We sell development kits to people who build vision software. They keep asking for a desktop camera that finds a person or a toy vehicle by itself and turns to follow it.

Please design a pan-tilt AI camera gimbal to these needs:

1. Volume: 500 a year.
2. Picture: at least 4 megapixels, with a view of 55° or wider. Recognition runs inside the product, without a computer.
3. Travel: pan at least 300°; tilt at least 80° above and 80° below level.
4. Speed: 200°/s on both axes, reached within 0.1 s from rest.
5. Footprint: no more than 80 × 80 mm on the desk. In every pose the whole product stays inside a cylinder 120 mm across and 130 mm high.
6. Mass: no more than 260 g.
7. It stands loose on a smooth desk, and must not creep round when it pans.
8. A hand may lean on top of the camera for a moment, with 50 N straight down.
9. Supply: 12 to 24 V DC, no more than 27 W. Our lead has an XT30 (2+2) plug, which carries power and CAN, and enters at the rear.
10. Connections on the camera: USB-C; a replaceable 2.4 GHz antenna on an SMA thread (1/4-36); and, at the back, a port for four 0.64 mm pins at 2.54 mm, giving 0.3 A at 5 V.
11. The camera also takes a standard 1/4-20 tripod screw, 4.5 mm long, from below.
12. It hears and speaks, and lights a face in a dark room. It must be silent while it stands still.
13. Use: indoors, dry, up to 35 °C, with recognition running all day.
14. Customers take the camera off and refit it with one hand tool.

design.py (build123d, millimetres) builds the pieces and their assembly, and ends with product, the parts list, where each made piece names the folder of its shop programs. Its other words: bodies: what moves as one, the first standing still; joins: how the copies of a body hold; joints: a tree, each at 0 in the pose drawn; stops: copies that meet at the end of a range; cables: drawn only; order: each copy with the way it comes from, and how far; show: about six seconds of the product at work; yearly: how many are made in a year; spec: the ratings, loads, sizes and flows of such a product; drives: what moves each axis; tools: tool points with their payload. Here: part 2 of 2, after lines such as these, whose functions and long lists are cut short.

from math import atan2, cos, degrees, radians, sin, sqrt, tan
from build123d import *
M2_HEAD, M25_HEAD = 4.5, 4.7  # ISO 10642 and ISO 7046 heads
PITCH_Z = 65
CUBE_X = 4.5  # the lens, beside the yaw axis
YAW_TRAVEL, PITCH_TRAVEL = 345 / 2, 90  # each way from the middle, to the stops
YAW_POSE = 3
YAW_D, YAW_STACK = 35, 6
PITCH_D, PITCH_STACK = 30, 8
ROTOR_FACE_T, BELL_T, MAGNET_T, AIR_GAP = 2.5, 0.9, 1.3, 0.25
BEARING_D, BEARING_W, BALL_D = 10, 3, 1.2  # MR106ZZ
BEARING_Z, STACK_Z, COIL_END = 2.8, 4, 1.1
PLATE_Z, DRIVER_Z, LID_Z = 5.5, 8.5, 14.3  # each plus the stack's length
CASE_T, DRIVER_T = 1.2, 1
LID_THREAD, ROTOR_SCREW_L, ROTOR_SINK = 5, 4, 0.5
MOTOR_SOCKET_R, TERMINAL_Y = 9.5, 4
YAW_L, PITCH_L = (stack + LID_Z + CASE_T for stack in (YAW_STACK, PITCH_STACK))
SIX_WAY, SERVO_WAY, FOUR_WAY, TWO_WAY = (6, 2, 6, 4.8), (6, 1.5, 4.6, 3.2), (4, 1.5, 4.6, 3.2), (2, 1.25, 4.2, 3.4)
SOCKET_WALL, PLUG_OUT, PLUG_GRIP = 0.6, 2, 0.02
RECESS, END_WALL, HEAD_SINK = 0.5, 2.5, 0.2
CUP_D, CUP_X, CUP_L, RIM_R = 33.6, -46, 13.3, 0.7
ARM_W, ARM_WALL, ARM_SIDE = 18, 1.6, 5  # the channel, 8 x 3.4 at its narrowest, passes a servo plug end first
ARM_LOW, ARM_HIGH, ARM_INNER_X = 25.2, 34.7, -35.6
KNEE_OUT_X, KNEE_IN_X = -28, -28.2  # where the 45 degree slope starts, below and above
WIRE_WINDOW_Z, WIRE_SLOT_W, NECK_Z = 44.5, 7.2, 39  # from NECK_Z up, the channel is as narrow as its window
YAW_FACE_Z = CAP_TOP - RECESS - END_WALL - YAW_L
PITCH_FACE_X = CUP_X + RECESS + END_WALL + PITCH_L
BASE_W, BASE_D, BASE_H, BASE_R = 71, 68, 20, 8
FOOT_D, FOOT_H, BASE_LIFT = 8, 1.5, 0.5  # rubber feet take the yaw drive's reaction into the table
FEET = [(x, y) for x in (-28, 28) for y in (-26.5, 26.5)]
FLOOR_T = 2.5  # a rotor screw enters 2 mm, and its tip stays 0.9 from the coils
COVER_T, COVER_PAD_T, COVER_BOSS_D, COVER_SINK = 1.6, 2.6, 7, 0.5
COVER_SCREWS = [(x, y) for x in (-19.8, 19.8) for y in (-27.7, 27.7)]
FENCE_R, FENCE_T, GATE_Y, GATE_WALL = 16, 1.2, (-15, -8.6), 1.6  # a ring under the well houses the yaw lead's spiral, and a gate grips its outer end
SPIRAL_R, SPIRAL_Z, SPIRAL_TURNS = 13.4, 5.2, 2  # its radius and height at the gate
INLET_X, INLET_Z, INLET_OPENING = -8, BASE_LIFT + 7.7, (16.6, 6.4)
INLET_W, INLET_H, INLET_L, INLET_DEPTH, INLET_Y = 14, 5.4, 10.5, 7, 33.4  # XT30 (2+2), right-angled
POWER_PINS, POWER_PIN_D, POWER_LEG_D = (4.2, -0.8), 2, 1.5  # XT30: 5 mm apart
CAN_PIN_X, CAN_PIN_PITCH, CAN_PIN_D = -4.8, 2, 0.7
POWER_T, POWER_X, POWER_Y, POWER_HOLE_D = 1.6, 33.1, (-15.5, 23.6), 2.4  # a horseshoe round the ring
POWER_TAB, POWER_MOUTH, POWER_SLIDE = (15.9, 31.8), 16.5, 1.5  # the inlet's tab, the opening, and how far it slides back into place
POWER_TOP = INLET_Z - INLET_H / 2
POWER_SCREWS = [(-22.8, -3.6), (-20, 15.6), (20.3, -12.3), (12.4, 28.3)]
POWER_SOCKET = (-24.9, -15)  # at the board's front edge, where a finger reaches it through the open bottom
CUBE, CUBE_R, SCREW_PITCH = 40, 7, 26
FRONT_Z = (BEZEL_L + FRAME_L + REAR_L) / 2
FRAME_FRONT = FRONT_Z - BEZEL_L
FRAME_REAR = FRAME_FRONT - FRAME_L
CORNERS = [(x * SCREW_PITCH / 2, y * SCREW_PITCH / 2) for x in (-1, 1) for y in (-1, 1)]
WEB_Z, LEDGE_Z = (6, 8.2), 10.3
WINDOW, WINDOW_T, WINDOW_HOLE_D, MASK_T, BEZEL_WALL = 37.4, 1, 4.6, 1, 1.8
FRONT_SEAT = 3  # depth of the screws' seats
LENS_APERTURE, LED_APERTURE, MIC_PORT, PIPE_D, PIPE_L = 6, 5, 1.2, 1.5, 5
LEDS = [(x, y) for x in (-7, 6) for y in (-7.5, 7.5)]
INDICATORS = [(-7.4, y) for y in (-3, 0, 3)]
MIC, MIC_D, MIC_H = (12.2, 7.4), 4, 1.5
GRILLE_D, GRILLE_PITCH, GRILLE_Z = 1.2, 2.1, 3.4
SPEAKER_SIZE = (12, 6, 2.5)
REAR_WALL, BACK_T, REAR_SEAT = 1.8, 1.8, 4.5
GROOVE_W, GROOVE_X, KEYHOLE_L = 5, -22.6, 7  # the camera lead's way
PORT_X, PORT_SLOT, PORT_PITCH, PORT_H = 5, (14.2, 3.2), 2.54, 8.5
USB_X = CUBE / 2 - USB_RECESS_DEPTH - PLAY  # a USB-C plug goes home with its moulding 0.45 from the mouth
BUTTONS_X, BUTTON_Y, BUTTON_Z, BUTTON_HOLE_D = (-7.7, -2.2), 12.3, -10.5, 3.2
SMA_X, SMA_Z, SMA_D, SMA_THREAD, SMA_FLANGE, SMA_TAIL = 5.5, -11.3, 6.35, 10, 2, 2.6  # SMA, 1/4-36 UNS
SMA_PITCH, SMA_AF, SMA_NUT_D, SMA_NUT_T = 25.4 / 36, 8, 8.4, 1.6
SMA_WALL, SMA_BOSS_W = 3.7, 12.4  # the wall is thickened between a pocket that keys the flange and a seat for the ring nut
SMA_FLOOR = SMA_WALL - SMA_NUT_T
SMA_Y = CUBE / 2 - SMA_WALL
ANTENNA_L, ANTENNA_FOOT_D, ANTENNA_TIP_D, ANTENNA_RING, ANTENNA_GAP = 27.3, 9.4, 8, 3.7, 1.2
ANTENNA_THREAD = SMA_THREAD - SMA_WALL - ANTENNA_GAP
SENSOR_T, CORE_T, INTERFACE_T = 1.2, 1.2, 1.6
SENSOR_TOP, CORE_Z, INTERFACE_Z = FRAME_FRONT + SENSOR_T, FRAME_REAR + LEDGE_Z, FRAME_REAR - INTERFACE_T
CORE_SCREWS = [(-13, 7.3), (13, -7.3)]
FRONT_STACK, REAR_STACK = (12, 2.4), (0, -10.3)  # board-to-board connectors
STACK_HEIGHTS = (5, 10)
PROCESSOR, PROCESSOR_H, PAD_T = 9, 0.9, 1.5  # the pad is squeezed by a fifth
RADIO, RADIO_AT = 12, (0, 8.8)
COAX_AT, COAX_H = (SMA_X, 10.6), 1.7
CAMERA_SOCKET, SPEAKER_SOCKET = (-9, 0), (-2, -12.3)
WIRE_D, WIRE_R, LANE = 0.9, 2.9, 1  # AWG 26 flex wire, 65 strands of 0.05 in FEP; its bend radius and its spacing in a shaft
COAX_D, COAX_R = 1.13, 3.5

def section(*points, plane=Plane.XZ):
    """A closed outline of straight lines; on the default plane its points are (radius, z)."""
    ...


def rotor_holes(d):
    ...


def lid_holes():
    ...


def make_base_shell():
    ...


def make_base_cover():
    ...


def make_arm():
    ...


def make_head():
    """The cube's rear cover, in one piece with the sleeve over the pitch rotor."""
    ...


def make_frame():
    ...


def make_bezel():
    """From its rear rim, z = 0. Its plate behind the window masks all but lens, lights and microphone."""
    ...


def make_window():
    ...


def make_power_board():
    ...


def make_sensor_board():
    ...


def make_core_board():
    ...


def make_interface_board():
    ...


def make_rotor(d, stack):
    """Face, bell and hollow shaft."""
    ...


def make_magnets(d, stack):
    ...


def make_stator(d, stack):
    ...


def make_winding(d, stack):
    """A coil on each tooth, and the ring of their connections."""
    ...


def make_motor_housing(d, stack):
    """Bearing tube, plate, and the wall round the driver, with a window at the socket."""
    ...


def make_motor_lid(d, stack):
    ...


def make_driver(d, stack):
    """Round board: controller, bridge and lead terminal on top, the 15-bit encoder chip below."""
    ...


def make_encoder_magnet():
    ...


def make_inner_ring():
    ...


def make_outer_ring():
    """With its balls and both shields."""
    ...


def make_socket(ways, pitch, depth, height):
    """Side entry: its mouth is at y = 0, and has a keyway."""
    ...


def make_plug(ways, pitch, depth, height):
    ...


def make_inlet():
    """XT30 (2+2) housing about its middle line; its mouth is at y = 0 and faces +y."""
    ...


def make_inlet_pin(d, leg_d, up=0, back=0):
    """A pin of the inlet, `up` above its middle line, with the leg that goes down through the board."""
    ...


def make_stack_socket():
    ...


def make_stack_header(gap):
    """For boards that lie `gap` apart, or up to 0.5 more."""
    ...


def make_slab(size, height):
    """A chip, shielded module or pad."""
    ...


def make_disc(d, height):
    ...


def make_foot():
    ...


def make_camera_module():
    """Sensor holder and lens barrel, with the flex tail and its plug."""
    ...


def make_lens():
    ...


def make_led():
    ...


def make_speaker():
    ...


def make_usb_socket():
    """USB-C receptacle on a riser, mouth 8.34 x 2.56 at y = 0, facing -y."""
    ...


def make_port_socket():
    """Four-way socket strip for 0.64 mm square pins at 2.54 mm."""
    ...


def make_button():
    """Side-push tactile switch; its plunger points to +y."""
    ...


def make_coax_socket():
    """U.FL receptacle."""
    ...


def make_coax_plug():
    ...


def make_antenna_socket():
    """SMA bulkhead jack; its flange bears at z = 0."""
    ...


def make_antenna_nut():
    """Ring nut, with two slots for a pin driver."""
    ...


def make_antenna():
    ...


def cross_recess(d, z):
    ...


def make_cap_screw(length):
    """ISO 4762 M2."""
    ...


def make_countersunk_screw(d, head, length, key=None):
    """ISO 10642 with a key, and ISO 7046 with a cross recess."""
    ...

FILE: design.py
def make_self_tapper(d, length):
    """Countersunk, with a cross recess."""
    with BuildPart() as screw:
        revolve(section((0, -length), (0.1, -length), (d / 2, 1.2 * d - length), (d / 2, -d / 2), (d, 0), (0, 0)), Axis.Z)
        cross_recess(d, 0)
    return screw.part


def make_pan_tapper(d, length):
    with BuildPart() as screw:
        revolve(section((0, -length), (0.2, -length), (d / 2, 0.8 * d - length), (d / 2, 0), (2.1, 0), (2.1, 1.1), (1.4, 1.8), (0, 1.8)), Axis.Z)
        cross_recess(d, 1.8)
    return screw.part


# ======== Where things stand

FLIP = Rot(0, 180, 0)
ARM_AT = Rot(0, 0, YAW_POSE)
CUBE_AT = ARM_AT * Pos(CUBE_X, 0, PITCH_Z) * Rot(90, 0, 0)
YAW_ROTOR_AT = Pos(0, 0, YAW_FACE_Z)
YAW_AT = ARM_AT * YAW_ROTOR_AT
PITCH_AT = ARM_AT * Plane(origin=(PITCH_FACE_X, 0, PITCH_Z), x_dir=(0, 0, 1), z_dir=(-1, 0, 0)).location
INLET_AT = Pos(INLET_X, INLET_Y, INLET_Z)


def fore(xy, z, turn=0):
    """A place in the cube, facing forward."""
    return CUBE_AT * Pos(*xy, z) * Rot(0, 0, turn)


def aft(xy, z, turn=0):
    """A place in the cube, facing rearward."""
    return CUBE_AT * Pos(*xy, z) * FLIP * Rot(0, 0, turn)


def motor_socket_at(motor, stack):
    return motor * Pos(-MOTOR_SOCKET_R, 0, stack + DRIVER_Z + DRIVER_T) * Rot(0, 0, -90)


def bearings_at(motor, stack):
    return [motor * Pos(0, 0, z) for z in (BEARING_Z, stack + PLATE_Z + CASE_T - BEARING_W)]


def lid_screws_at(motor, length):
    return [motor * Pos(0, 0, length + END_WALL - HEAD_SINK) * hole for hole in lid_holes().locations]


def rotor_screws_at(motor, d):
    return [motor * hole * Pos(0, 0, ROTOR_SINK - FLOOR_T) * FLIP for hole in rotor_holes(d).locations]


POWER_SOCKET_AT = Pos(*POWER_SOCKET, POWER_TOP)
CAMERA_SOCKET_AT = aft(CAMERA_SOCKET, INTERFACE_Z, -90)
SPEAKER_SOCKET_AT = fore(SPEAKER_SOCKET, SENSOR_TOP, -90)
SPEAKER_AT = CUBE_AT * Plane(origin=(BEZEL_WALL - CUBE / 2, 0, FRAME_FRONT + GRILLE_Z), x_dir=(0, 1, 0), z_dir=(1, 0, 0)).location
SMA_AT = CUBE_AT * Pos(SMA_X, SMA_Y, SMA_Z) * Rot(-90, 0, 0)

if __name__ == "__main__":
    yaw, pitch = (YAW_D, YAW_STACK), (PITCH_D, PITCH_STACK)
    inner_ring, outer_ring, encoder_magnet = make_inner_ring(), make_outer_ring(), make_encoder_magnet()
    servo_socket, servo_plug, foot = make_socket(*SERVO_WAY), make_plug(*SERVO_WAY), make_foot()
    lid_screw, rotor_screw = make_countersunk_screw(2, M2_HEAD, 6, 1.3), make_countersunk_screw(2.5, M25_HEAD, ROTOR_SCREW_L)
    cube_screw, core_screw = make_cap_screw(10), make_cap_screw(5)
    cover_screw, board_screw = make_self_tapper(3, 10), make_pan_tapper(2.2, 6.5)
    power_pin, stack_socket = make_inlet_pin(POWER_PIN_D, POWER_LEG_D), make_stack_socket()
    led, pipe, button = make_led(), make_disc(PIPE_D, PIPE_L), make_button()
    assembly = Compound(children=[
        Location() * make_base_shell(),  # Base shell-1
        Pos(0, 0, BASE_LIFT) * make_base_cover(),  # Base cover-1
        *[Pos(x, y, BASE_LIFT + COVER_SINK) * FLIP * cover_screw for x, y in COVER_SCREWS],  # Cover screw
        *[Pos(x, y, FOOT_H) * foot for x, y in FEET],  # Foot
        Pos(0, 0, POWER_TOP - POWER_T) * make_power_board(),  # Power board-1
        *[Pos(x, y, POWER_TOP - POWER_T) * FLIP * board_screw for x, y in POWER_SCREWS],  # Board screw
        INLET_AT * make_inlet(),  # Inlet-1
        *[INLET_AT * Pos(x, 0, 0) * power_pin for x in POWER_PINS],  # Inlet power pin
        INLET_AT * Pos(CAN_PIN_X, 0, 0) * make_inlet_pin(CAN_PIN_D, 0.6, -CAN_PIN_PITCH / 2),  # Inlet CAN low pin-1
        INLET_AT * Pos(CAN_PIN_X, 0, 0) * make_inlet_pin(CAN_PIN_D, 0.6, CAN_PIN_PITCH / 2, CAN_PIN_PITCH),  # Inlet CAN high pin-1
        POWER_SOCKET_AT * make_socket(*SIX_WAY),  # Six-way socket-1
        POWER_SOCKET_AT * make_plug(*SIX_WAY),  # Six-way plug-1

        YAW_ROTOR_AT * make_rotor(*yaw),  # Yaw rotor-1
        YAW_ROTOR_AT * make_magnets(*yaw),  # Yaw magnets-1
        YAW_ROTOR_AT * Pos(0, 0, YAW_STACK + PLATE_Z + CASE_T) * encoder_magnet,  # Yaw encoder magnet-1
        *[place * inner_ring for place in bearings_at(YAW_ROTOR_AT, YAW_STACK)],  # Yaw bearing inner ring
        *[place * outer_ring for place in bearings_at(YAW_AT, YAW_STACK)],  # Yaw bearing outer ring
        YAW_AT * make_stator(*yaw),  # Yaw stator-1
        YAW_AT * make_winding(*yaw),  # Yaw winding-1
        YAW_AT * make_motor_housing(*yaw),  # Yaw motor housing-1
        YAW_AT * make_driver(*yaw),  # Yaw driver-1
        motor_socket_at(YAW_AT, YAW_STACK) * servo_socket,  # Yaw motor socket-1
        YAW_AT * make_motor_lid(*yaw),  # Yaw motor lid-1
        motor_socket_at(YAW_AT, YAW_STACK) * servo_plug,  # Servo plug-1
        *[place * rotor_screw for place in rotor_screws_at(YAW_ROTOR_AT, YAW_D)],  # Rotor screw
        *[place * lid_screw for place in lid_screws_at(YAW_AT, YAW_L)],  # Stator screw
        ARM_AT * make_arm(),  # Arm-1

        PITCH_AT * make_rotor(*pitch),  # Pitch rotor-1
        PITCH_AT * make_magnets(*pitch),  # Pitch magnets-1
        PITCH_AT * Pos(0, 0, PITCH_STACK + PLATE_Z + CASE_T) * encoder_magnet,  # Pitch encoder magnet-1
        *[place * inner_ring for place in bearings_at(PITCH_AT, PITCH_STACK)],  # Pitch bearing inner ring
        *[place * outer_ring for place in bearings_at(PITCH_AT, PITCH_STACK)],  # Pitch bearing outer ring
        PITCH_AT * make_stator(*pitch),  # Pitch stator-1
        PITCH_AT * make_winding(*pitch),  # Pitch winding-1
        PITCH_AT * make_motor_housing(*pitch),  # Pitch motor housing-1
        PITCH_AT * make_driver(*pitch),  # Pitch driver-1
        motor_socket_at(PITCH_AT, PITCH_STACK) * servo_socket,  # Pitch motor socket-1
        PITCH_AT * make_motor_lid(*pitch),  # Pitch motor lid-1
        motor_socket_at(PITCH_AT, PITCH_STACK) * servo_plug,  # Servo plug-2
        *[place * rotor_screw for place in rotor_screws_at(PITCH_AT, PITCH_D)],  # Rotor screw
        *[place * lid_screw for place in lid_screws_at(PITCH_AT, PITCH_L)],  # Stator screw
        CUBE_AT * make_head(),  # Head-1
        SMA_AT * make_antenna_socket(),  # Antenna socket-1
        SMA_AT * Pos(0, 0, SMA_FLOOR) * make_antenna_nut(),  # Antenna nut-1
        SMA_AT * Pos(0, 0, SMA_WALL + ANTENNA_GAP) * make_antenna(),  # Antenna-1

        fore((0, 0), FRAME_REAR) * make_frame(),  # Frame-1
        fore((0, 0), FRAME_REAR + WEB_Z[1]) * make_slab(PROCESSOR, PAD_T),  # Thermal pad-1
        fore((0, 0), CORE_Z) * make_core_board(),  # Core board-1
        aft((0, 0), CORE_Z) * make_slab(PROCESSOR, PROCESSOR_H),  # Processor-1
        fore(RADIO_AT, CORE_Z + CORE_T) * make_slab(RADIO, 1.6),  # Radio module-1
        fore(FRONT_STACK, CORE_Z + CORE_T, 90) * stack_socket,  # Stack socket-1
        aft(REAR_STACK, CORE_Z) * stack_socket,  # Stack socket-2
        aft(COAX_AT, CORE_Z) * make_coax_socket(),  # Coax socket-1
        aft(COAX_AT, CORE_Z) * make_coax_plug(),  # Coax plug-1
        *[fore(xy, CORE_Z + CORE_T) * core_screw for xy in CORE_SCREWS],  # Core screw

        fore((0, 0), FRAME_FRONT) * make_sensor_board(),  # Sensor board-1
        aft(FRONT_STACK, FRAME_FRONT, 90) * make_stack_header(STACK_HEIGHTS[0]),  # Short stack header-1
        fore((0, 0), SENSOR_TOP) * make_camera_module(),  # Camera module-1
        fore((0, 0), SENSOR_TOP) * make_lens(),  # Lens-1
        *[fore(xy, SENSOR_TOP) * led for xy in LEDS],  # White LED
        fore(MIC, SENSOR_TOP) * make_disc(MIC_D, MIC_H),  # Microphone-1
        SPEAKER_SOCKET_AT * make_socket(*TWO_WAY),  # Two-way socket-1
        SPEAKER_SOCKET_AT * make_plug(*TWO_WAY),  # Two-way plug-1
        fore((0, 0), FRAME_FRONT) * make_bezel(),  # Bezel-1
        SPEAKER_AT * make_speaker(),  # Speaker-1
        *[aft(xy, FRONT_Z - WINDOW_T) * pipe for xy in INDICATORS],  # Light pipe
        fore((0, 0), FRONT_Z - WINDOW_T) * make_window(),  # Window-1
        *[fore(xy, FRONT_Z - FRONT_SEAT) * cube_screw for xy in CORNERS],  # Cube screw

        fore((0, 0), INTERFACE_Z) * make_interface_board(),  # Interface board-1
        fore(REAR_STACK, FRAME_REAR) * make_stack_header(STACK_HEIGHTS[1]),  # Tall stack header-1
        aft((USB_X, 0), INTERFACE_Z, -90) * make_usb_socket(),  # USB-C socket-1
        aft((PORT_X, 0), INTERFACE_Z) * make_port_socket(),  # CAN port-1
        *[aft((x, BUTTON_Y), INTERFACE_Z) * button for x in BUTTONS_X],  # Button
        CAMERA_SOCKET_AT * make_socket(*FOUR_WAY),  # Four-way socket-1
        CAMERA_SOCKET_AT * make_plug(*FOUR_WAY),  # Four-way plug-1
        *[aft(xy, REAR_SEAT - FRONT_Z) * cube_screw for xy in CORNERS],  # Cube screw
    ])


# ======== Wiring

def run(body, radius, *corners, at=Location()):
    """Points and headings of a wire that follows straight runs and rounds each corner."""
    points = [(at * Pos(*corner)).position for corner in corners]
    ways = [(b - a).normalized() for a, b in zip(points, points[1:])]
    out = [(points[0], ways[0])]
    for corner, u, v in zip(points[1:], ways, ways[1:]):
        half = radians(u.get_angle(v)) / 2
        if half > 0.01:
            lead, bulge = radius * tan(half), radius / cos(half) - radius
            out += [(corner - u * lead, u), (corner + (v - u).normalized() * bulge, (u + v).normalized()), (corner + v * lead, v)]
    out.append((points[-1], ways[-1]))
    return [[body, list(point), list(way)] for point, way in out]


def to_terminal(x, y, stack, motor):
    """Up the upper end of a hollow shaft and over to the driver's terminal."""
    z = stack + DRIVER_Z + DRIVER_T + 2.8 - y
    return run("arm", WIRE_R + LANE / 2 - y, (x, y, stack + PLATE_Z), (x, y, z), (x, TERMINAL_Y, z), at=motor)


def spiral(lane, z):
    """From under the shaft a curl swings the lead into a flat spiral, which winds clockwise out to the gate; lane is a wire's offset outward."""
    curl = WIRE_R + LANE / 2
    centre = Vector(WIRE_R + LANE, -curl)
    start, first = degrees(atan2(centre.Y, centre.X)), centre.length + curl
    growth = (SPIRAL_R - first) / radians(360 * SPIRAL_TURNS + start)
    out = []
    for k in range(4):
        outward = Vector(1, 0).rotate(Axis.Z, 90 + (start - 90) * k / 4)
        out.append((centre + outward * (curl + lane), outward.rotate(Axis.Z, -90)))
    for k in range(8 * SPIRAL_TURNS):
        turned = (360 * SPIRAL_TURNS + start) * k / (8 * SPIRAL_TURNS - 1)
        outward, r = Vector(1, 0).rotate(Axis.Z, start - turned), first + growth * radians(turned) + lane
        out.append((outward * r, (outward.rotate(Axis.Z, -90) * r + outward * growth).normalized()))
    return [["base", [point.X, point.Y, z], list(way)] for point, way in out]


def yaw_wire(k):
    """From the yaw driver down the shaft, three high and two wide, round the spiral, through the gate and across the base to the power board."""
    x, y = (k % 3 - 1) * LANE, (0.5 - k // 3) * LANE
    pin_x, pin_y, pin_z = POWER_SOCKET[0] + (k - 2.5) * SIX_WAY[1], POWER_SOCKET[1] - PLUG_OUT, POWER_TOP + SIX_WAY[3] / 2
    z, side, front = SPIRAL_Z + x, SPIRAL_R + y, pin_y - WIRE_R - LANE - y
    shaft = [[body, point, [-v for v in way]] for body, point, way in reversed(to_terminal(x, y, YAW_STACK, YAW_AT))]
    return (shaft + run("base", WIRE_R + LANE - x, (x, y, YAW_FACE_Z + 1), (x, y, z), (SPIRAL_R, y, z))[:-2] + spiral(y, z)
            + run("base", WIRE_R, (side, GATE_Y[1], z), (side, front, z), (0, front, z), (-SPIRAL_R, front, pin_z + x), (pin_x, front, pin_z + x), (pin_x, pin_y, pin_z)))


def arm_wire(k):
    """From the yaw motor's socket to the pitch motor's. Its slack lets the pitch motor be plugged outside its cup; the front wire's bows out at the window."""
    pin, lane, back = (k - 2.5) * SERVO_WAY[1], (k - 2.5) * LANE, MOTOR_SOCKET_R + PLUG_OUT
    mid, inset = DRIVER_Z + DRIVER_T + SERVO_WAY[3] / 2, ARM_WALL + WIRE_D / 2 + 0.2
    z, x, top = YAW_FACE_Z + YAW_STACK + mid, PITCH_FACE_X - PITCH_STACK - mid, PITCH_Z - back
    low, crest, outer = ARM_LOW + inset, YAW_FACE_Z + YAW_L - WIRE_D / 2, CUP_X + RECESS + END_WALL
    slope = KNEE_OUT_X + ARM_LOW + inset * sqrt(2)  # x + z along the slope
    neck = [(outer, lane, slope - outer), (x, lane, top - 3)] if k else [(outer + 1, lane, slope - outer - 1), (ARM_INNER_X + 0.4, lane, WIRE_WINDOW_Z + 2), (x, lane, top - 3.2)]
    return run("arm", WIRE_R, (-back, pin, z), (-back - 1, pin, z), (-back - 4.5, lane, z), (-back - 9, lane, crest), (slope - low, lane, low),
               *neck, (x, pin, top - 1), (x, pin, top), at=ARM_AT)


def camera_wire(k):
    """From the interface board round a service loop in the rear cover, along the sleeve's groove and through the pitch shaft, in one row."""
    pin, lane, bend = (k - 1.5) * FOUR_WAY[1], (k - 1.5) * LANE, 2 * WIRE_R + 0.1
    back, z, x = CAMERA_SOCKET[0] + PLUG_OUT, INTERFACE_Z - FOUR_WAY[3] / 2, GROOVE_X + 1.3
    return run("head", WIRE_R, (back, pin, z), (back + 0.6, pin, z), (back + 3.4, lane, z), (0, lane, z), (0, lane, z - bend), (x + bend, lane, z - bend),
               (x + bend, lane, z), (x, lane, z), (x, lane, 0), (PITCH_FACE_X - CUBE_X - 1.5, lane, 0), at=CUBE_AT) + to_terminal(lane, 0, PITCH_STACK, PITCH_AT)

def speaker_wire(side):
    """With a loop that lets the bezel lie beside the frame."""
    z, y, step = SENSOR_TOP + TWO_WAY[3] / 2, SPEAKER_SOCKET[1], side * TWO_WAY[1] / 2
    start, lane, plug = BEZEL_WALL - CUBE / 2 + SPEAKER_SIZE[2], z + side * 0.4, SPEAKER_SOCKET[0] - PLUG_OUT
    return run("head", 1.8, (start, -5, lane), (start + 2, -5, lane), (start + 2, 6, lane), (start + 6, 6, lane), (start + 6, y + step, lane),
               (plug - 3, y + step, lane), (plug - 1, y + step, z), (plug, y + step, z), at=CUBE_AT)


def antenna_lead():
    """Through the interface board's notch, and round a service loop about the rear socket."""
    (x, y), z = COAX_AT, CORE_Z - COAX_H
    low, left, right = -13, PORT_X - 3.2, PORT_X + 4.1
    return run("head", COAX_R, (x - 2.8, y, z), (x - 9.2, y, z), (left + 1.1, y - 0.6, INTERFACE_Z - 0.6), (left, y - 3.4, SMA_Z - 2.6), (left, low, SMA_Z - 2), (right, low, SMA_Z - 1),
               (right, 5.5, SMA_Z), (SMA_X, 9.9, SMA_Z), (SMA_X, SMA_Y - SMA_FLANGE - SMA_TAIL, SMA_Z), at=CUBE_AT)


def copies(piece, *numbers):
    return [f"{piece}-{n}" for n in numbers or (1,)]


def thread(d, pitch, z0, z1, at=(0, 0), male=False):
    return {"male": male, "d": d, "pitch": pitch, "from": [*at, z0], "to": [*at, z1]}


def servo(axis, name, d, length, grams):
    """The parts of one bought servo, with the grams of each."""
    looks = {"rotor": ("steel", "blackened steel"), "magnets": ("neodymium", "nickel"), "stator": ("electrical steel", "steel"), "winding": ("copper", "copper"),
             "motor housing": ("aluminium", "black paint"), "motor lid": ("aluminium", "black paint"), "driver": ("FR4", "#1d5a34 plastic"),
             "motor socket": ("PA6", "white plastic"), "encoder magnet": ("neodymium", "nickel"),
             "bearing inner ring": ("bearing steel", "steel"), "bearing outer ring": ("bearing steel", "steel")}
    parts = {f"{axis} {part}": {"bought": name, "material": material, "finish": finish, "grams": g} for (part, (material, finish)), g in zip(looks.items(), grams)}
    parts[f"{axis} rotor"]["threads"] = [thread(2.5, 0.45, 0, ROTOR_FACE_T, tuple(h.position)[:2]) for h in rotor_holes(d).locations]
    parts[f"{axis} motor lid"]["threads"] = [thread(2, 0.4, length, length - LID_THREAD, tuple(h.position)[:2]) for h in lid_holes().locations]
    return parts


def turning(axis):
    return [f"{axis} {part}" for part in ("rotor-1", "magnets-1", "encoder magnet-1", "bearing inner ring-1", "bearing inner ring-2")]


def standing(axis):
    return [f"{axis} {part}" for part in ("stator-1", "winding-1", "motor housing-1", "motor lid-1", "driver-1", "motor socket-1", "bearing outer ring-1", "bearing outer ring-2")]


def bought(name, material, finish, grams, **more):
    return {"bought": name, "material": material, "finish": finish, "grams": grams, **more}


def posed(x, y, z):
    """A point or direction of the arm, as the arm stands."""
    return list((ARM_AT * Pos(x, y, z)).position)


def put(names, way=None, travel=20):
    return {"put": names, "from": way, "travel": travel} if way else {"put": names}


NYLON = {"material": "PA12", "finish": "#3a3a3c plastic"}
INLET = "XT30 (2+2) right-angle board inlet, 15 A with two signal pins"
CAMERA = "camera module, 1/4 inch 5 MP, lens 3.46 mm f/2.8, 65 degrees"
UP, DOWN, LEFT, RIGHT, FORE, AFT = [0, 0, 1], [0, 0, -1], posed(-1, 0, 0), posed(1, 0, 0), posed(0, -1, 0), posed(0, 1, 0)
INLET_PARTS = ["Inlet-1", *copies("Inlet power pin", 1, 2), "Inlet CAN low pin-1", "Inlet CAN high pin-1"]
ON_CORE = {"front": ["Radio module-1", "Stack socket-1"], "rear": ["Processor-1", "Stack socket-2", "Coax socket-1"]}
ON_SENSOR = [*copies("White LED", 1, 2, 3, 4), "Microphone-1", "Two-way socket-1"]
ON_INTERFACE = ["USB-C socket-1", "CAN port-1", *copies("Button", 1, 2), "Four-way socket-1"]
YAW_ENDS = [-YAW_TRAVEL - YAW_POSE, YAW_TRAVEL - YAW_POSE]
PIPES, FOOT_COPIES = copies("Light pipe", 1, 2, 3), copies("Foot", 1, 2, 3, 4)
SIX_COLOURS, FOUR_COLOURS = ["red", "black", "orange", "black", "yellow", "#1fa398"], ["orange", "black", "yellow", "#1fa398"]

product = {
    "name": "Pan-tilt AI camera gimbal",
    "yearly": 500,  # a developers' kit, printed in batches
    "pieces": {
        "Base shell": {"folder": "base_shell", **NYLON},
        "Base cover": {"folder": "base_cover", **NYLON},
        "Arm": {"folder": "arm", **NYLON},
        "Head": {"folder": "head", **NYLON},
        "Bezel": {"folder": "bezel", **NYLON},
        "Frame": {"folder": "frame", "material": "aluminium 6063-T6", "finish": "aluminium"},
        "Window": {"folder": "window", "material": "acrylic", "finish": "clear"},
        "Power board": {"folder": "power_board", "material": "FR4", "finish": "#1d5a34 plastic"},
        "Sensor board": {"folder": "sensor_board", "material": "FR4", "finish": "black plastic"},
        "Core board": {"folder": "core_board", "material": "FR4", "finish": "black plastic"},
        "Interface board": {"folder": "interface_board", "material": "FR4", "finish": "black plastic"},
        # Each servo is bought whole
        **servo("Yaw", "hollow-shaft brushless servo motor 3506 with CAN driver and 15-bit encoder, 12 V 0.79 A 6.4 W", YAW_D, YAW_L, (20.6, 5.2, 11.6, 11.4, 6, 3.4, 2.2, 0.3, 0.3, 0.3, 0.7)),
        **servo("Pitch", "hollow-shaft brushless servo motor 3008 with CAN driver and 15-bit encoder, 12 V 0.64 A 4.6 W", PITCH_D, PITCH_L, (14.4, 5.2, 10.6, 7.6, 4.5, 2.5, 1.6, 0.3, 0.3, 0.3, 0.7)),
        "Inlet": bought(INLET, "PA6", "black plastic", 0.6),
        "Inlet power pin": bought(INLET, "brass", "gold", 0.35),
        "Inlet CAN low pin": bought(INLET, "brass", "tin", 0.05),
        "Inlet CAN high pin": bought(INLET, "brass", "tin", 0.05),
        "Six-way socket": bought("board socket, 6 ways at 2.0 mm, side entry, 2 A", "PA6", "white plastic", 0.4),
        "Six-way plug": bought("crimp plug, 6 ways at 2.0 mm, 2 A", "PA6", "white plastic", 0.3),
        "Servo plug": bought("crimp plug, 6 ways at 1.5 mm, 2.5 A", "PA6", "white plastic", 0.2),
        "Four-way socket": bought("board socket, 4 ways at 1.5 mm, side entry, 2.5 A", "PA6", "white plastic", 0.2),
        "Four-way plug": bought("crimp plug, 4 ways at 1.5 mm, 2.5 A", "PA6", "white plastic", 0.15),
        "Two-way socket": bought("board socket, 2 ways at 1.25 mm, side entry, 1 A", "PA6", "white plastic", 0.1),
        "Two-way plug": bought("crimp plug, 2 ways at 1.25 mm, 1 A", "PA6", "white plastic", 0.05),
        "Stack socket": bought("board-to-board socket, 24 ways at 0.8 mm", "PA6", "#d9d2bd plastic", 0.25),
        "Short stack header": bought("board-to-board header, 24 ways at 0.8 mm, stack 5 mm", "PA6", "#d9d2bd plastic", 0.2),
        "Tall stack header": bought("board-to-board header, 24 ways at 0.8 mm, stack 10 mm", "PA6", "#d9d2bd plastic", 0.5),
        "Processor": bought("RISC-V vision processor chip SG2002, 256 MB DDR3, QFN-88 9 x 9, 1 W", "epoxy", "black plastic", 0.2),
        "Radio module": bought("Wi-Fi and Bluetooth module RTL8723DS with crystal, SDIO and UART, 12 x 12, 44 pads, 3.3 V", "nickel silver", "nickel", 0.5),
        "Thermal pad": bought("thermal pad 9 x 9 x 1.5, 3 W/mK, tacky", "silicone", "#7fa6c9 rubber", 0.3),
        "Coax socket": bought("U.FL board socket", "brass", "gold", 0.02),
        "Coax plug": bought("U.FL plug for 1.13 mm coaxial lead", "brass", "gold", 0.05),
        "Camera module": bought(CAMERA, "PC", "black plastic", 0.5),
        "Lens": bought(CAMERA, "PC", "#9fa3b0 plastic", 0.1),
        "White LED": bought("white LED with dome lens, 3 V 0.3 W", "epoxy", "#f1efd6 plastic", 0.1),
        "Light pipe": bought("light pipe 1.5 x 5", "PC", "#b4b4ba plastic", 0.01),
        "Microphone": bought("electret microphone 4 x 1.5, surface mount", "aluminium", "aluminium", 0.1),
        "Speaker": bought("micro speaker 12 x 6 x 2.5, 8 ohm 0.5 W", "steel", "blackened steel", 0.7),
        "USB-C socket": bought("USB-C 2.0 receptacle, raised, 16 pins, four through-hole shell legs", "stainless steel", "stainless steel", 0.9),
        "CAN port": bought("socket strip, 4 ways at 2.54 mm", "PA6", "black plastic", 0.3),
        "Button": bought("side-push tactile switch 4.5 x 3.4, long plunger, two mounting tabs, 12 V 50 mA", "PA6", "black plastic", 0.1),
        "Antenna socket": bought("SMA bulkhead jack for 1.13 mm coaxial lead", "brass", "gold", 2.6, threads=[thread(SMA_D, SMA_PITCH, 0, SMA_THREAD, male=True)]),
        "Antenna nut": bought("SMA slotted ring nut 1/4-36", "brass", "gold", 0.3, threads=[thread(SMA_D, SMA_PITCH, 0, SMA_NUT_T)]),
        "Antenna": bought("stub antenna 2.4 GHz, SMA", "TPE", "#2b2b2d plastic", 3.5, threads=[thread(SMA_D, SMA_PITCH, 0, ANTENNA_THREAD)]),
        "Foot": {"bought": f"FOOT {FOOT_D}x{FOOT_H}", "finish": "black rubber"},  # at a friction of 0.7 they hold 0.06 N m
        "Cover screw": {"bought": "WOOD 3x10", "finish": "blackened steel"},
        "Board screw": {"bought": "TAPPING 2.2x6.5", "finish": "blackened steel"},  # pan heads, as the board has no countersinks
        # Every machine screw goes in with a thread locker that suits plastics, at 0.07 N m where it bears on nylon; the antenna's nut likewise, at 0.25 N m
        "Rotor screw": bought("countersunk screw M2.5 x 4, cross recess, ISO 7046", "steel", "blackened steel", 0.2,
                              threads=[thread(2.5, 0.45, (2.5 - M25_HEAD) / 2, -ROTOR_SCREW_L, male=True)]),
        "Stator screw": {"bought": "ISO10642 M2x6", "finish": "blackened steel"},
        "Cube screw": {"bought": "ISO4762 M2x10", "finish": "blackened steel"},
        "Core screw": {"bought": "ISO4762 M2x5", "finish": "zinc steel"},
    },
    "bodies": {
        "base": ["Base shell-1", *turning("Yaw")],
        "arm": ["Arm-1", *standing("Yaw"), *standing("Pitch"), *copies("Servo plug", 1, 2), *copies("Stator screw", *range(1, 7))],
        "head": ["Head-1", *turning("Pitch"), *copies("Rotor screw", 5, 6, 7, 8), "Antenna socket-1", "Antenna nut-1", "Antenna-1", "Frame-1", "Thermal pad-1",
                 "Core board-1", *ON_CORE["front"], *ON_CORE["rear"], "Coax plug-1", *copies("Core screw", 1, 2),
                 "Sensor board-1", *ON_SENSOR, "Short stack header-1", "Camera module-1", "Lens-1", "Two-way plug-1",
                 "Bezel-1", "Speaker-1", *PIPES, "Window-1", *copies("Cube screw", *range(1, 9)),
                 "Interface board-1", *ON_INTERFACE, "Tall stack header-1", "Four-way plug-1"],
    },
    "joins": [
        *[[part, "Power board-1", "solder"] for part in ("Inlet-1", "Six-way socket-1")],  # the inlet by its four legs
        *[[part, "Core board-1", "solder"] for part in ON_CORE["front"] + ON_CORE["rear"]],
        *[[part, "Sensor board-1", "solder"] for part in (*ON_SENSOR, "Short stack header-1")],
        *[[part, "Interface board-1", "solder"] for part in (*ON_INTERFACE, "Tall stack header-1")],
        # The plugs hold by their sprung contacts and a friction catch, and come out by hand
        ["Six-way plug-1", "Six-way socket-1", "press"],
        ["Servo plug-1", "Yaw motor socket-1", "press"],
        ["Servo plug-2", "Pitch motor socket-1", "press"],
        ["Four-way plug-1", "Four-way socket-1", "press"],
        ["Two-way plug-1", "Two-way socket-1", "press"],
        ["Coax plug-1", "Coax socket-1", "press"],
        *[[pipe_copy, "Bezel-1", "glue"] for pipe_copy in PIPES],
        ["Camera module-1", "Sensor board-1", "glue"],
        ["Window-1", "Bezel-1", "glue"],
        ["Speaker-1", "Bezel-1", "glue"],
        ["Thermal pad-1", "Frame-1", "glue"],  # by its own tack
        *[[foot_copy, "Base cover-1", "glue"] for foot_copy in FOOT_COPIES],
    ],
    "joints": [
        {"name": "yaw", "type": "hinge", "on": "base", "moves": "arm", "at": [0, 0, YAW_FACE_Z + STACK_Z + YAW_STACK / 2], "axis": UP, "range": YAW_ENDS},
        {"name": "pitch", "type": "hinge", "on": "arm", "moves": "head", "at": posed(PITCH_FACE_X - STACK_Z - PITCH_STACK / 2, 0, PITCH_Z), "axis": LEFT, "range": [-PITCH_TRAVEL, PITCH_TRAVEL]},
    ],
    # The stops leave 345 of the nominal 360 degrees of yaw, and yield at about 2 N m in yaw and 1 N m in pitch.
    # They are for a hand and for slow homing: at speed, the servos' position limits brake the axes short of them
    "stops": [
        *[{"joint": "yaw", "at": end, "between": ["Arm-1", "Base shell-1"]} for end in YAW_ENDS],
        *[{"joint": "pitch", "at": end, "between": ["Head-1", "Arm-1"]} for end in (-PITCH_TRAVEL, PITCH_TRAVEL)],
    ],
    "drives": [
        {"joint": "yaw", "by": ["Yaw stator-1", "Yaw rotor-1"], "rated": 0.05, "peak": 0.05, "speed": 1250 * 6, "brake": False},  # what the servo can give; its driver is set to cap the torque at 0.03 N m, so that the feet hold
        {"joint": "pitch", "by": ["Pitch stator-1", "Pitch rotor-1"], "rated": 0.04, "peak": 0.04, "speed": 1160 * 6, "brake": False},
    ],
    "tools": [{"on": "Window-1", "at": posed(CUBE_X, -FRONT_Z, PITCH_Z), "payload_kg": 0}],  # the cube is the only load
    # Rails
    #   12 to 24 V, 2.2 A peak at 12 V: inlet, 3 A fuse, reverse diode and surge diode on the power board
    #   12 V, 2.2 A peak: step-down converter on the power board, which passes a 12 V supply through at 11 V; it feeds both servos (0.79 and 0.64 A) and the 5 V converter (0.75 A)
    #   5 V, 1.5 A: it passes through both servos to the interface board, where USB-C may stand in; the cube takes 1.15 A, and a switch holds the rear port to 0.35 A
    #   0.9, 1.8, then 1.35 (the processor's memory) and 3.3 V, in this order: converters and a regulator on the core board
    #   2.8, 1.8 and 1.5 V for the camera, and 3.3 V for the CAN chips: regulators on the boards that use them
    # Leads: AWG 26, 2 A a wire; the six ways are 12 V, ground, 5 V, ground, CAN high and CAN low, and the last four go on to the cube
    #   yaw servo and its encoder: its own driver, by the lead through the yaw shaft; under the shaft, two turns of a flat spiral wind and unwind with the axis
    #   pitch servo and its encoder: its own driver, by the lead through the arm
    #   cube: by the lead through the pitch shaft; camera, lights and microphone by the stack connectors; speaker and antenna by their own leads
    #   There is no brake, fan or stop button: the inlet's plug cuts the drives
    #   The shaft leads come with the servos. The arm's lead is a finished, tested harness, drawn through the channel with one plug end first
    "cables": [
        *[{"d": WIRE_D, "finish": f"{colour} rubber", "through": yaw_wire(k)} for k, colour in enumerate(SIX_COLOURS)],
        *[{"d": WIRE_D, "finish": f"{colour} rubber", "through": arm_wire(k)} for k, colour in enumerate(reversed(SIX_COLOURS))],
        *[{"d": WIRE_D, "finish": f"{colour} rubber", "through": camera_wire(k)} for k, colour in enumerate(FOUR_COLOURS)],
        *[{"d": 0.6, "finish": f"{colour} rubber", "through": speaker_wire(side)} for side, colour in ((1, "red"), (-1, "black"))],
        {"d": COAX_D, "finish": "grey rubber", "through": antenna_lead()},
    ],
    # The servos' and the cube's plugs hang on their leads, and are pushed in with the servo or cube in hand, just before that goes in; the groups list them early
    "order": [
        {"group": "power", "steps": [put(["Power board-1"]), put(INLET_PARTS, UP), put(["Six-way socket-1"], UP)]},
        {"group": "core", "steps": [put(["Core board-1"]), put(ON_CORE["front"], FORE), put(ON_CORE["rear"], AFT)]},
        {"group": "sensor", "steps": [put(["Sensor board-1"]), put(["Short stack header-1"], AFT), put(ON_SENSOR, FORE), put(["Camera module-1", "Lens-1"], FORE)]},
        {"group": "interface", "steps": [put(["Interface board-1"]), put(["Tall stack header-1"], FORE), put(ON_INTERFACE, AFT)]},
        {"group": "face", "steps": [put(["Bezel-1"]), put(PIPES, FORE), put(["Speaker-1"], AFT), put(["Window-1"], FORE)]},
        {"group": "cube", "steps": [
            put(["Frame-1"]), put(["Thermal pad-1"], FORE), put(["@core"], FORE), put(copies("Core screw", 1, 2), FORE),
            put(["@sensor"], FORE), put(["Two-way plug-1"], LEFT, 4), put(["@face"], FORE), put(copies("Cube screw", 1, 2, 3, 4), FORE),
            put(["@interface"], AFT), put(["Coax plug-1"], AFT), put(["Four-way plug-1"], RIGHT, 6)]},
        {"group": "yaw servo", "steps": [put(turning("Yaw") + standing("Yaw")), put(["Servo plug-1"], LEFT)]},
        {"group": "pitch servo", "steps": [put(turning("Pitch") + standing("Pitch")), put(["Servo plug-2"], DOWN)]},
        {"group": "rear cover", "steps": [put(["Head-1"]), put(["Antenna socket-1"], DOWN, 12), put(["Antenna nut-1"], UP, 12)]},
        {"group": "gimbal", "steps": [
            put(["Arm-1"]), put(["@yaw servo"], DOWN, 30), put(copies("Stator screw", 1, 2, 3), UP),
            put(["@pitch servo"], RIGHT, 30), put(copies("Stator screw", 4, 5, 6), LEFT),
            put(["@rear cover"], RIGHT, 30), put(copies("Rotor screw", 5, 6, 7, 8), RIGHT, 50)]},
        put(["Base shell-1"]),
        put(["@gimbal"], UP, 30),
        put(copies("Rotor screw", 1, 2, 3, 4), DOWN),
        {"put": ["@power"], "path": [[0, -POWER_SLIDE, 0], [0, 0, -20]]},
        put(copies("Board screw", 1, 2, 3, 4), DOWN),
        {"put": ["Six-way plug-1"], "path": [[0, -6, 0], [0, 0, -20]]},
        put(["Base cover-1"], DOWN),
        put(copies("Cover screw", 1, 2, 3, 4), DOWN),
        put(FOOT_COPIES, DOWN),
        put(["@cube"], FORE, 50),
        put(copies("Cube screw", 5, 6, 7, 8), AFT),
        put(["Antenna-1"], UP),
    ],
    "show": [
        {"move": {"yaw": -120, "pitch": 10}, "seconds": 1},
        {"move": {"yaw": 120, "pitch": 10}, "seconds": 1.6},
        {"move": {"yaw": -25, "pitch": 25}, "seconds": 1},
        {"light": True, "seconds": 0.5},
        {"move": {"yaw": 15, "pitch": -45}, "seconds": 0.7},
        {"move": {"yaw": 30, "pitch": 80}, "seconds": 1},
        {"move": {"yaw": 0, "pitch": 0}, "seconds": 0.8},
    ],
    "spec": {"size": [None, BASE_D, 112], "grams": 234, "volts": 12, "watts": 27, "mates": [["Frame-1", "1/4-20"]],
             "loads": [{"on": "Frame-1", "newtons": 50, "way": DOWN, "at": posed(CUBE_X, 0, PITCH_Z + CUBE / 2)}]},
}
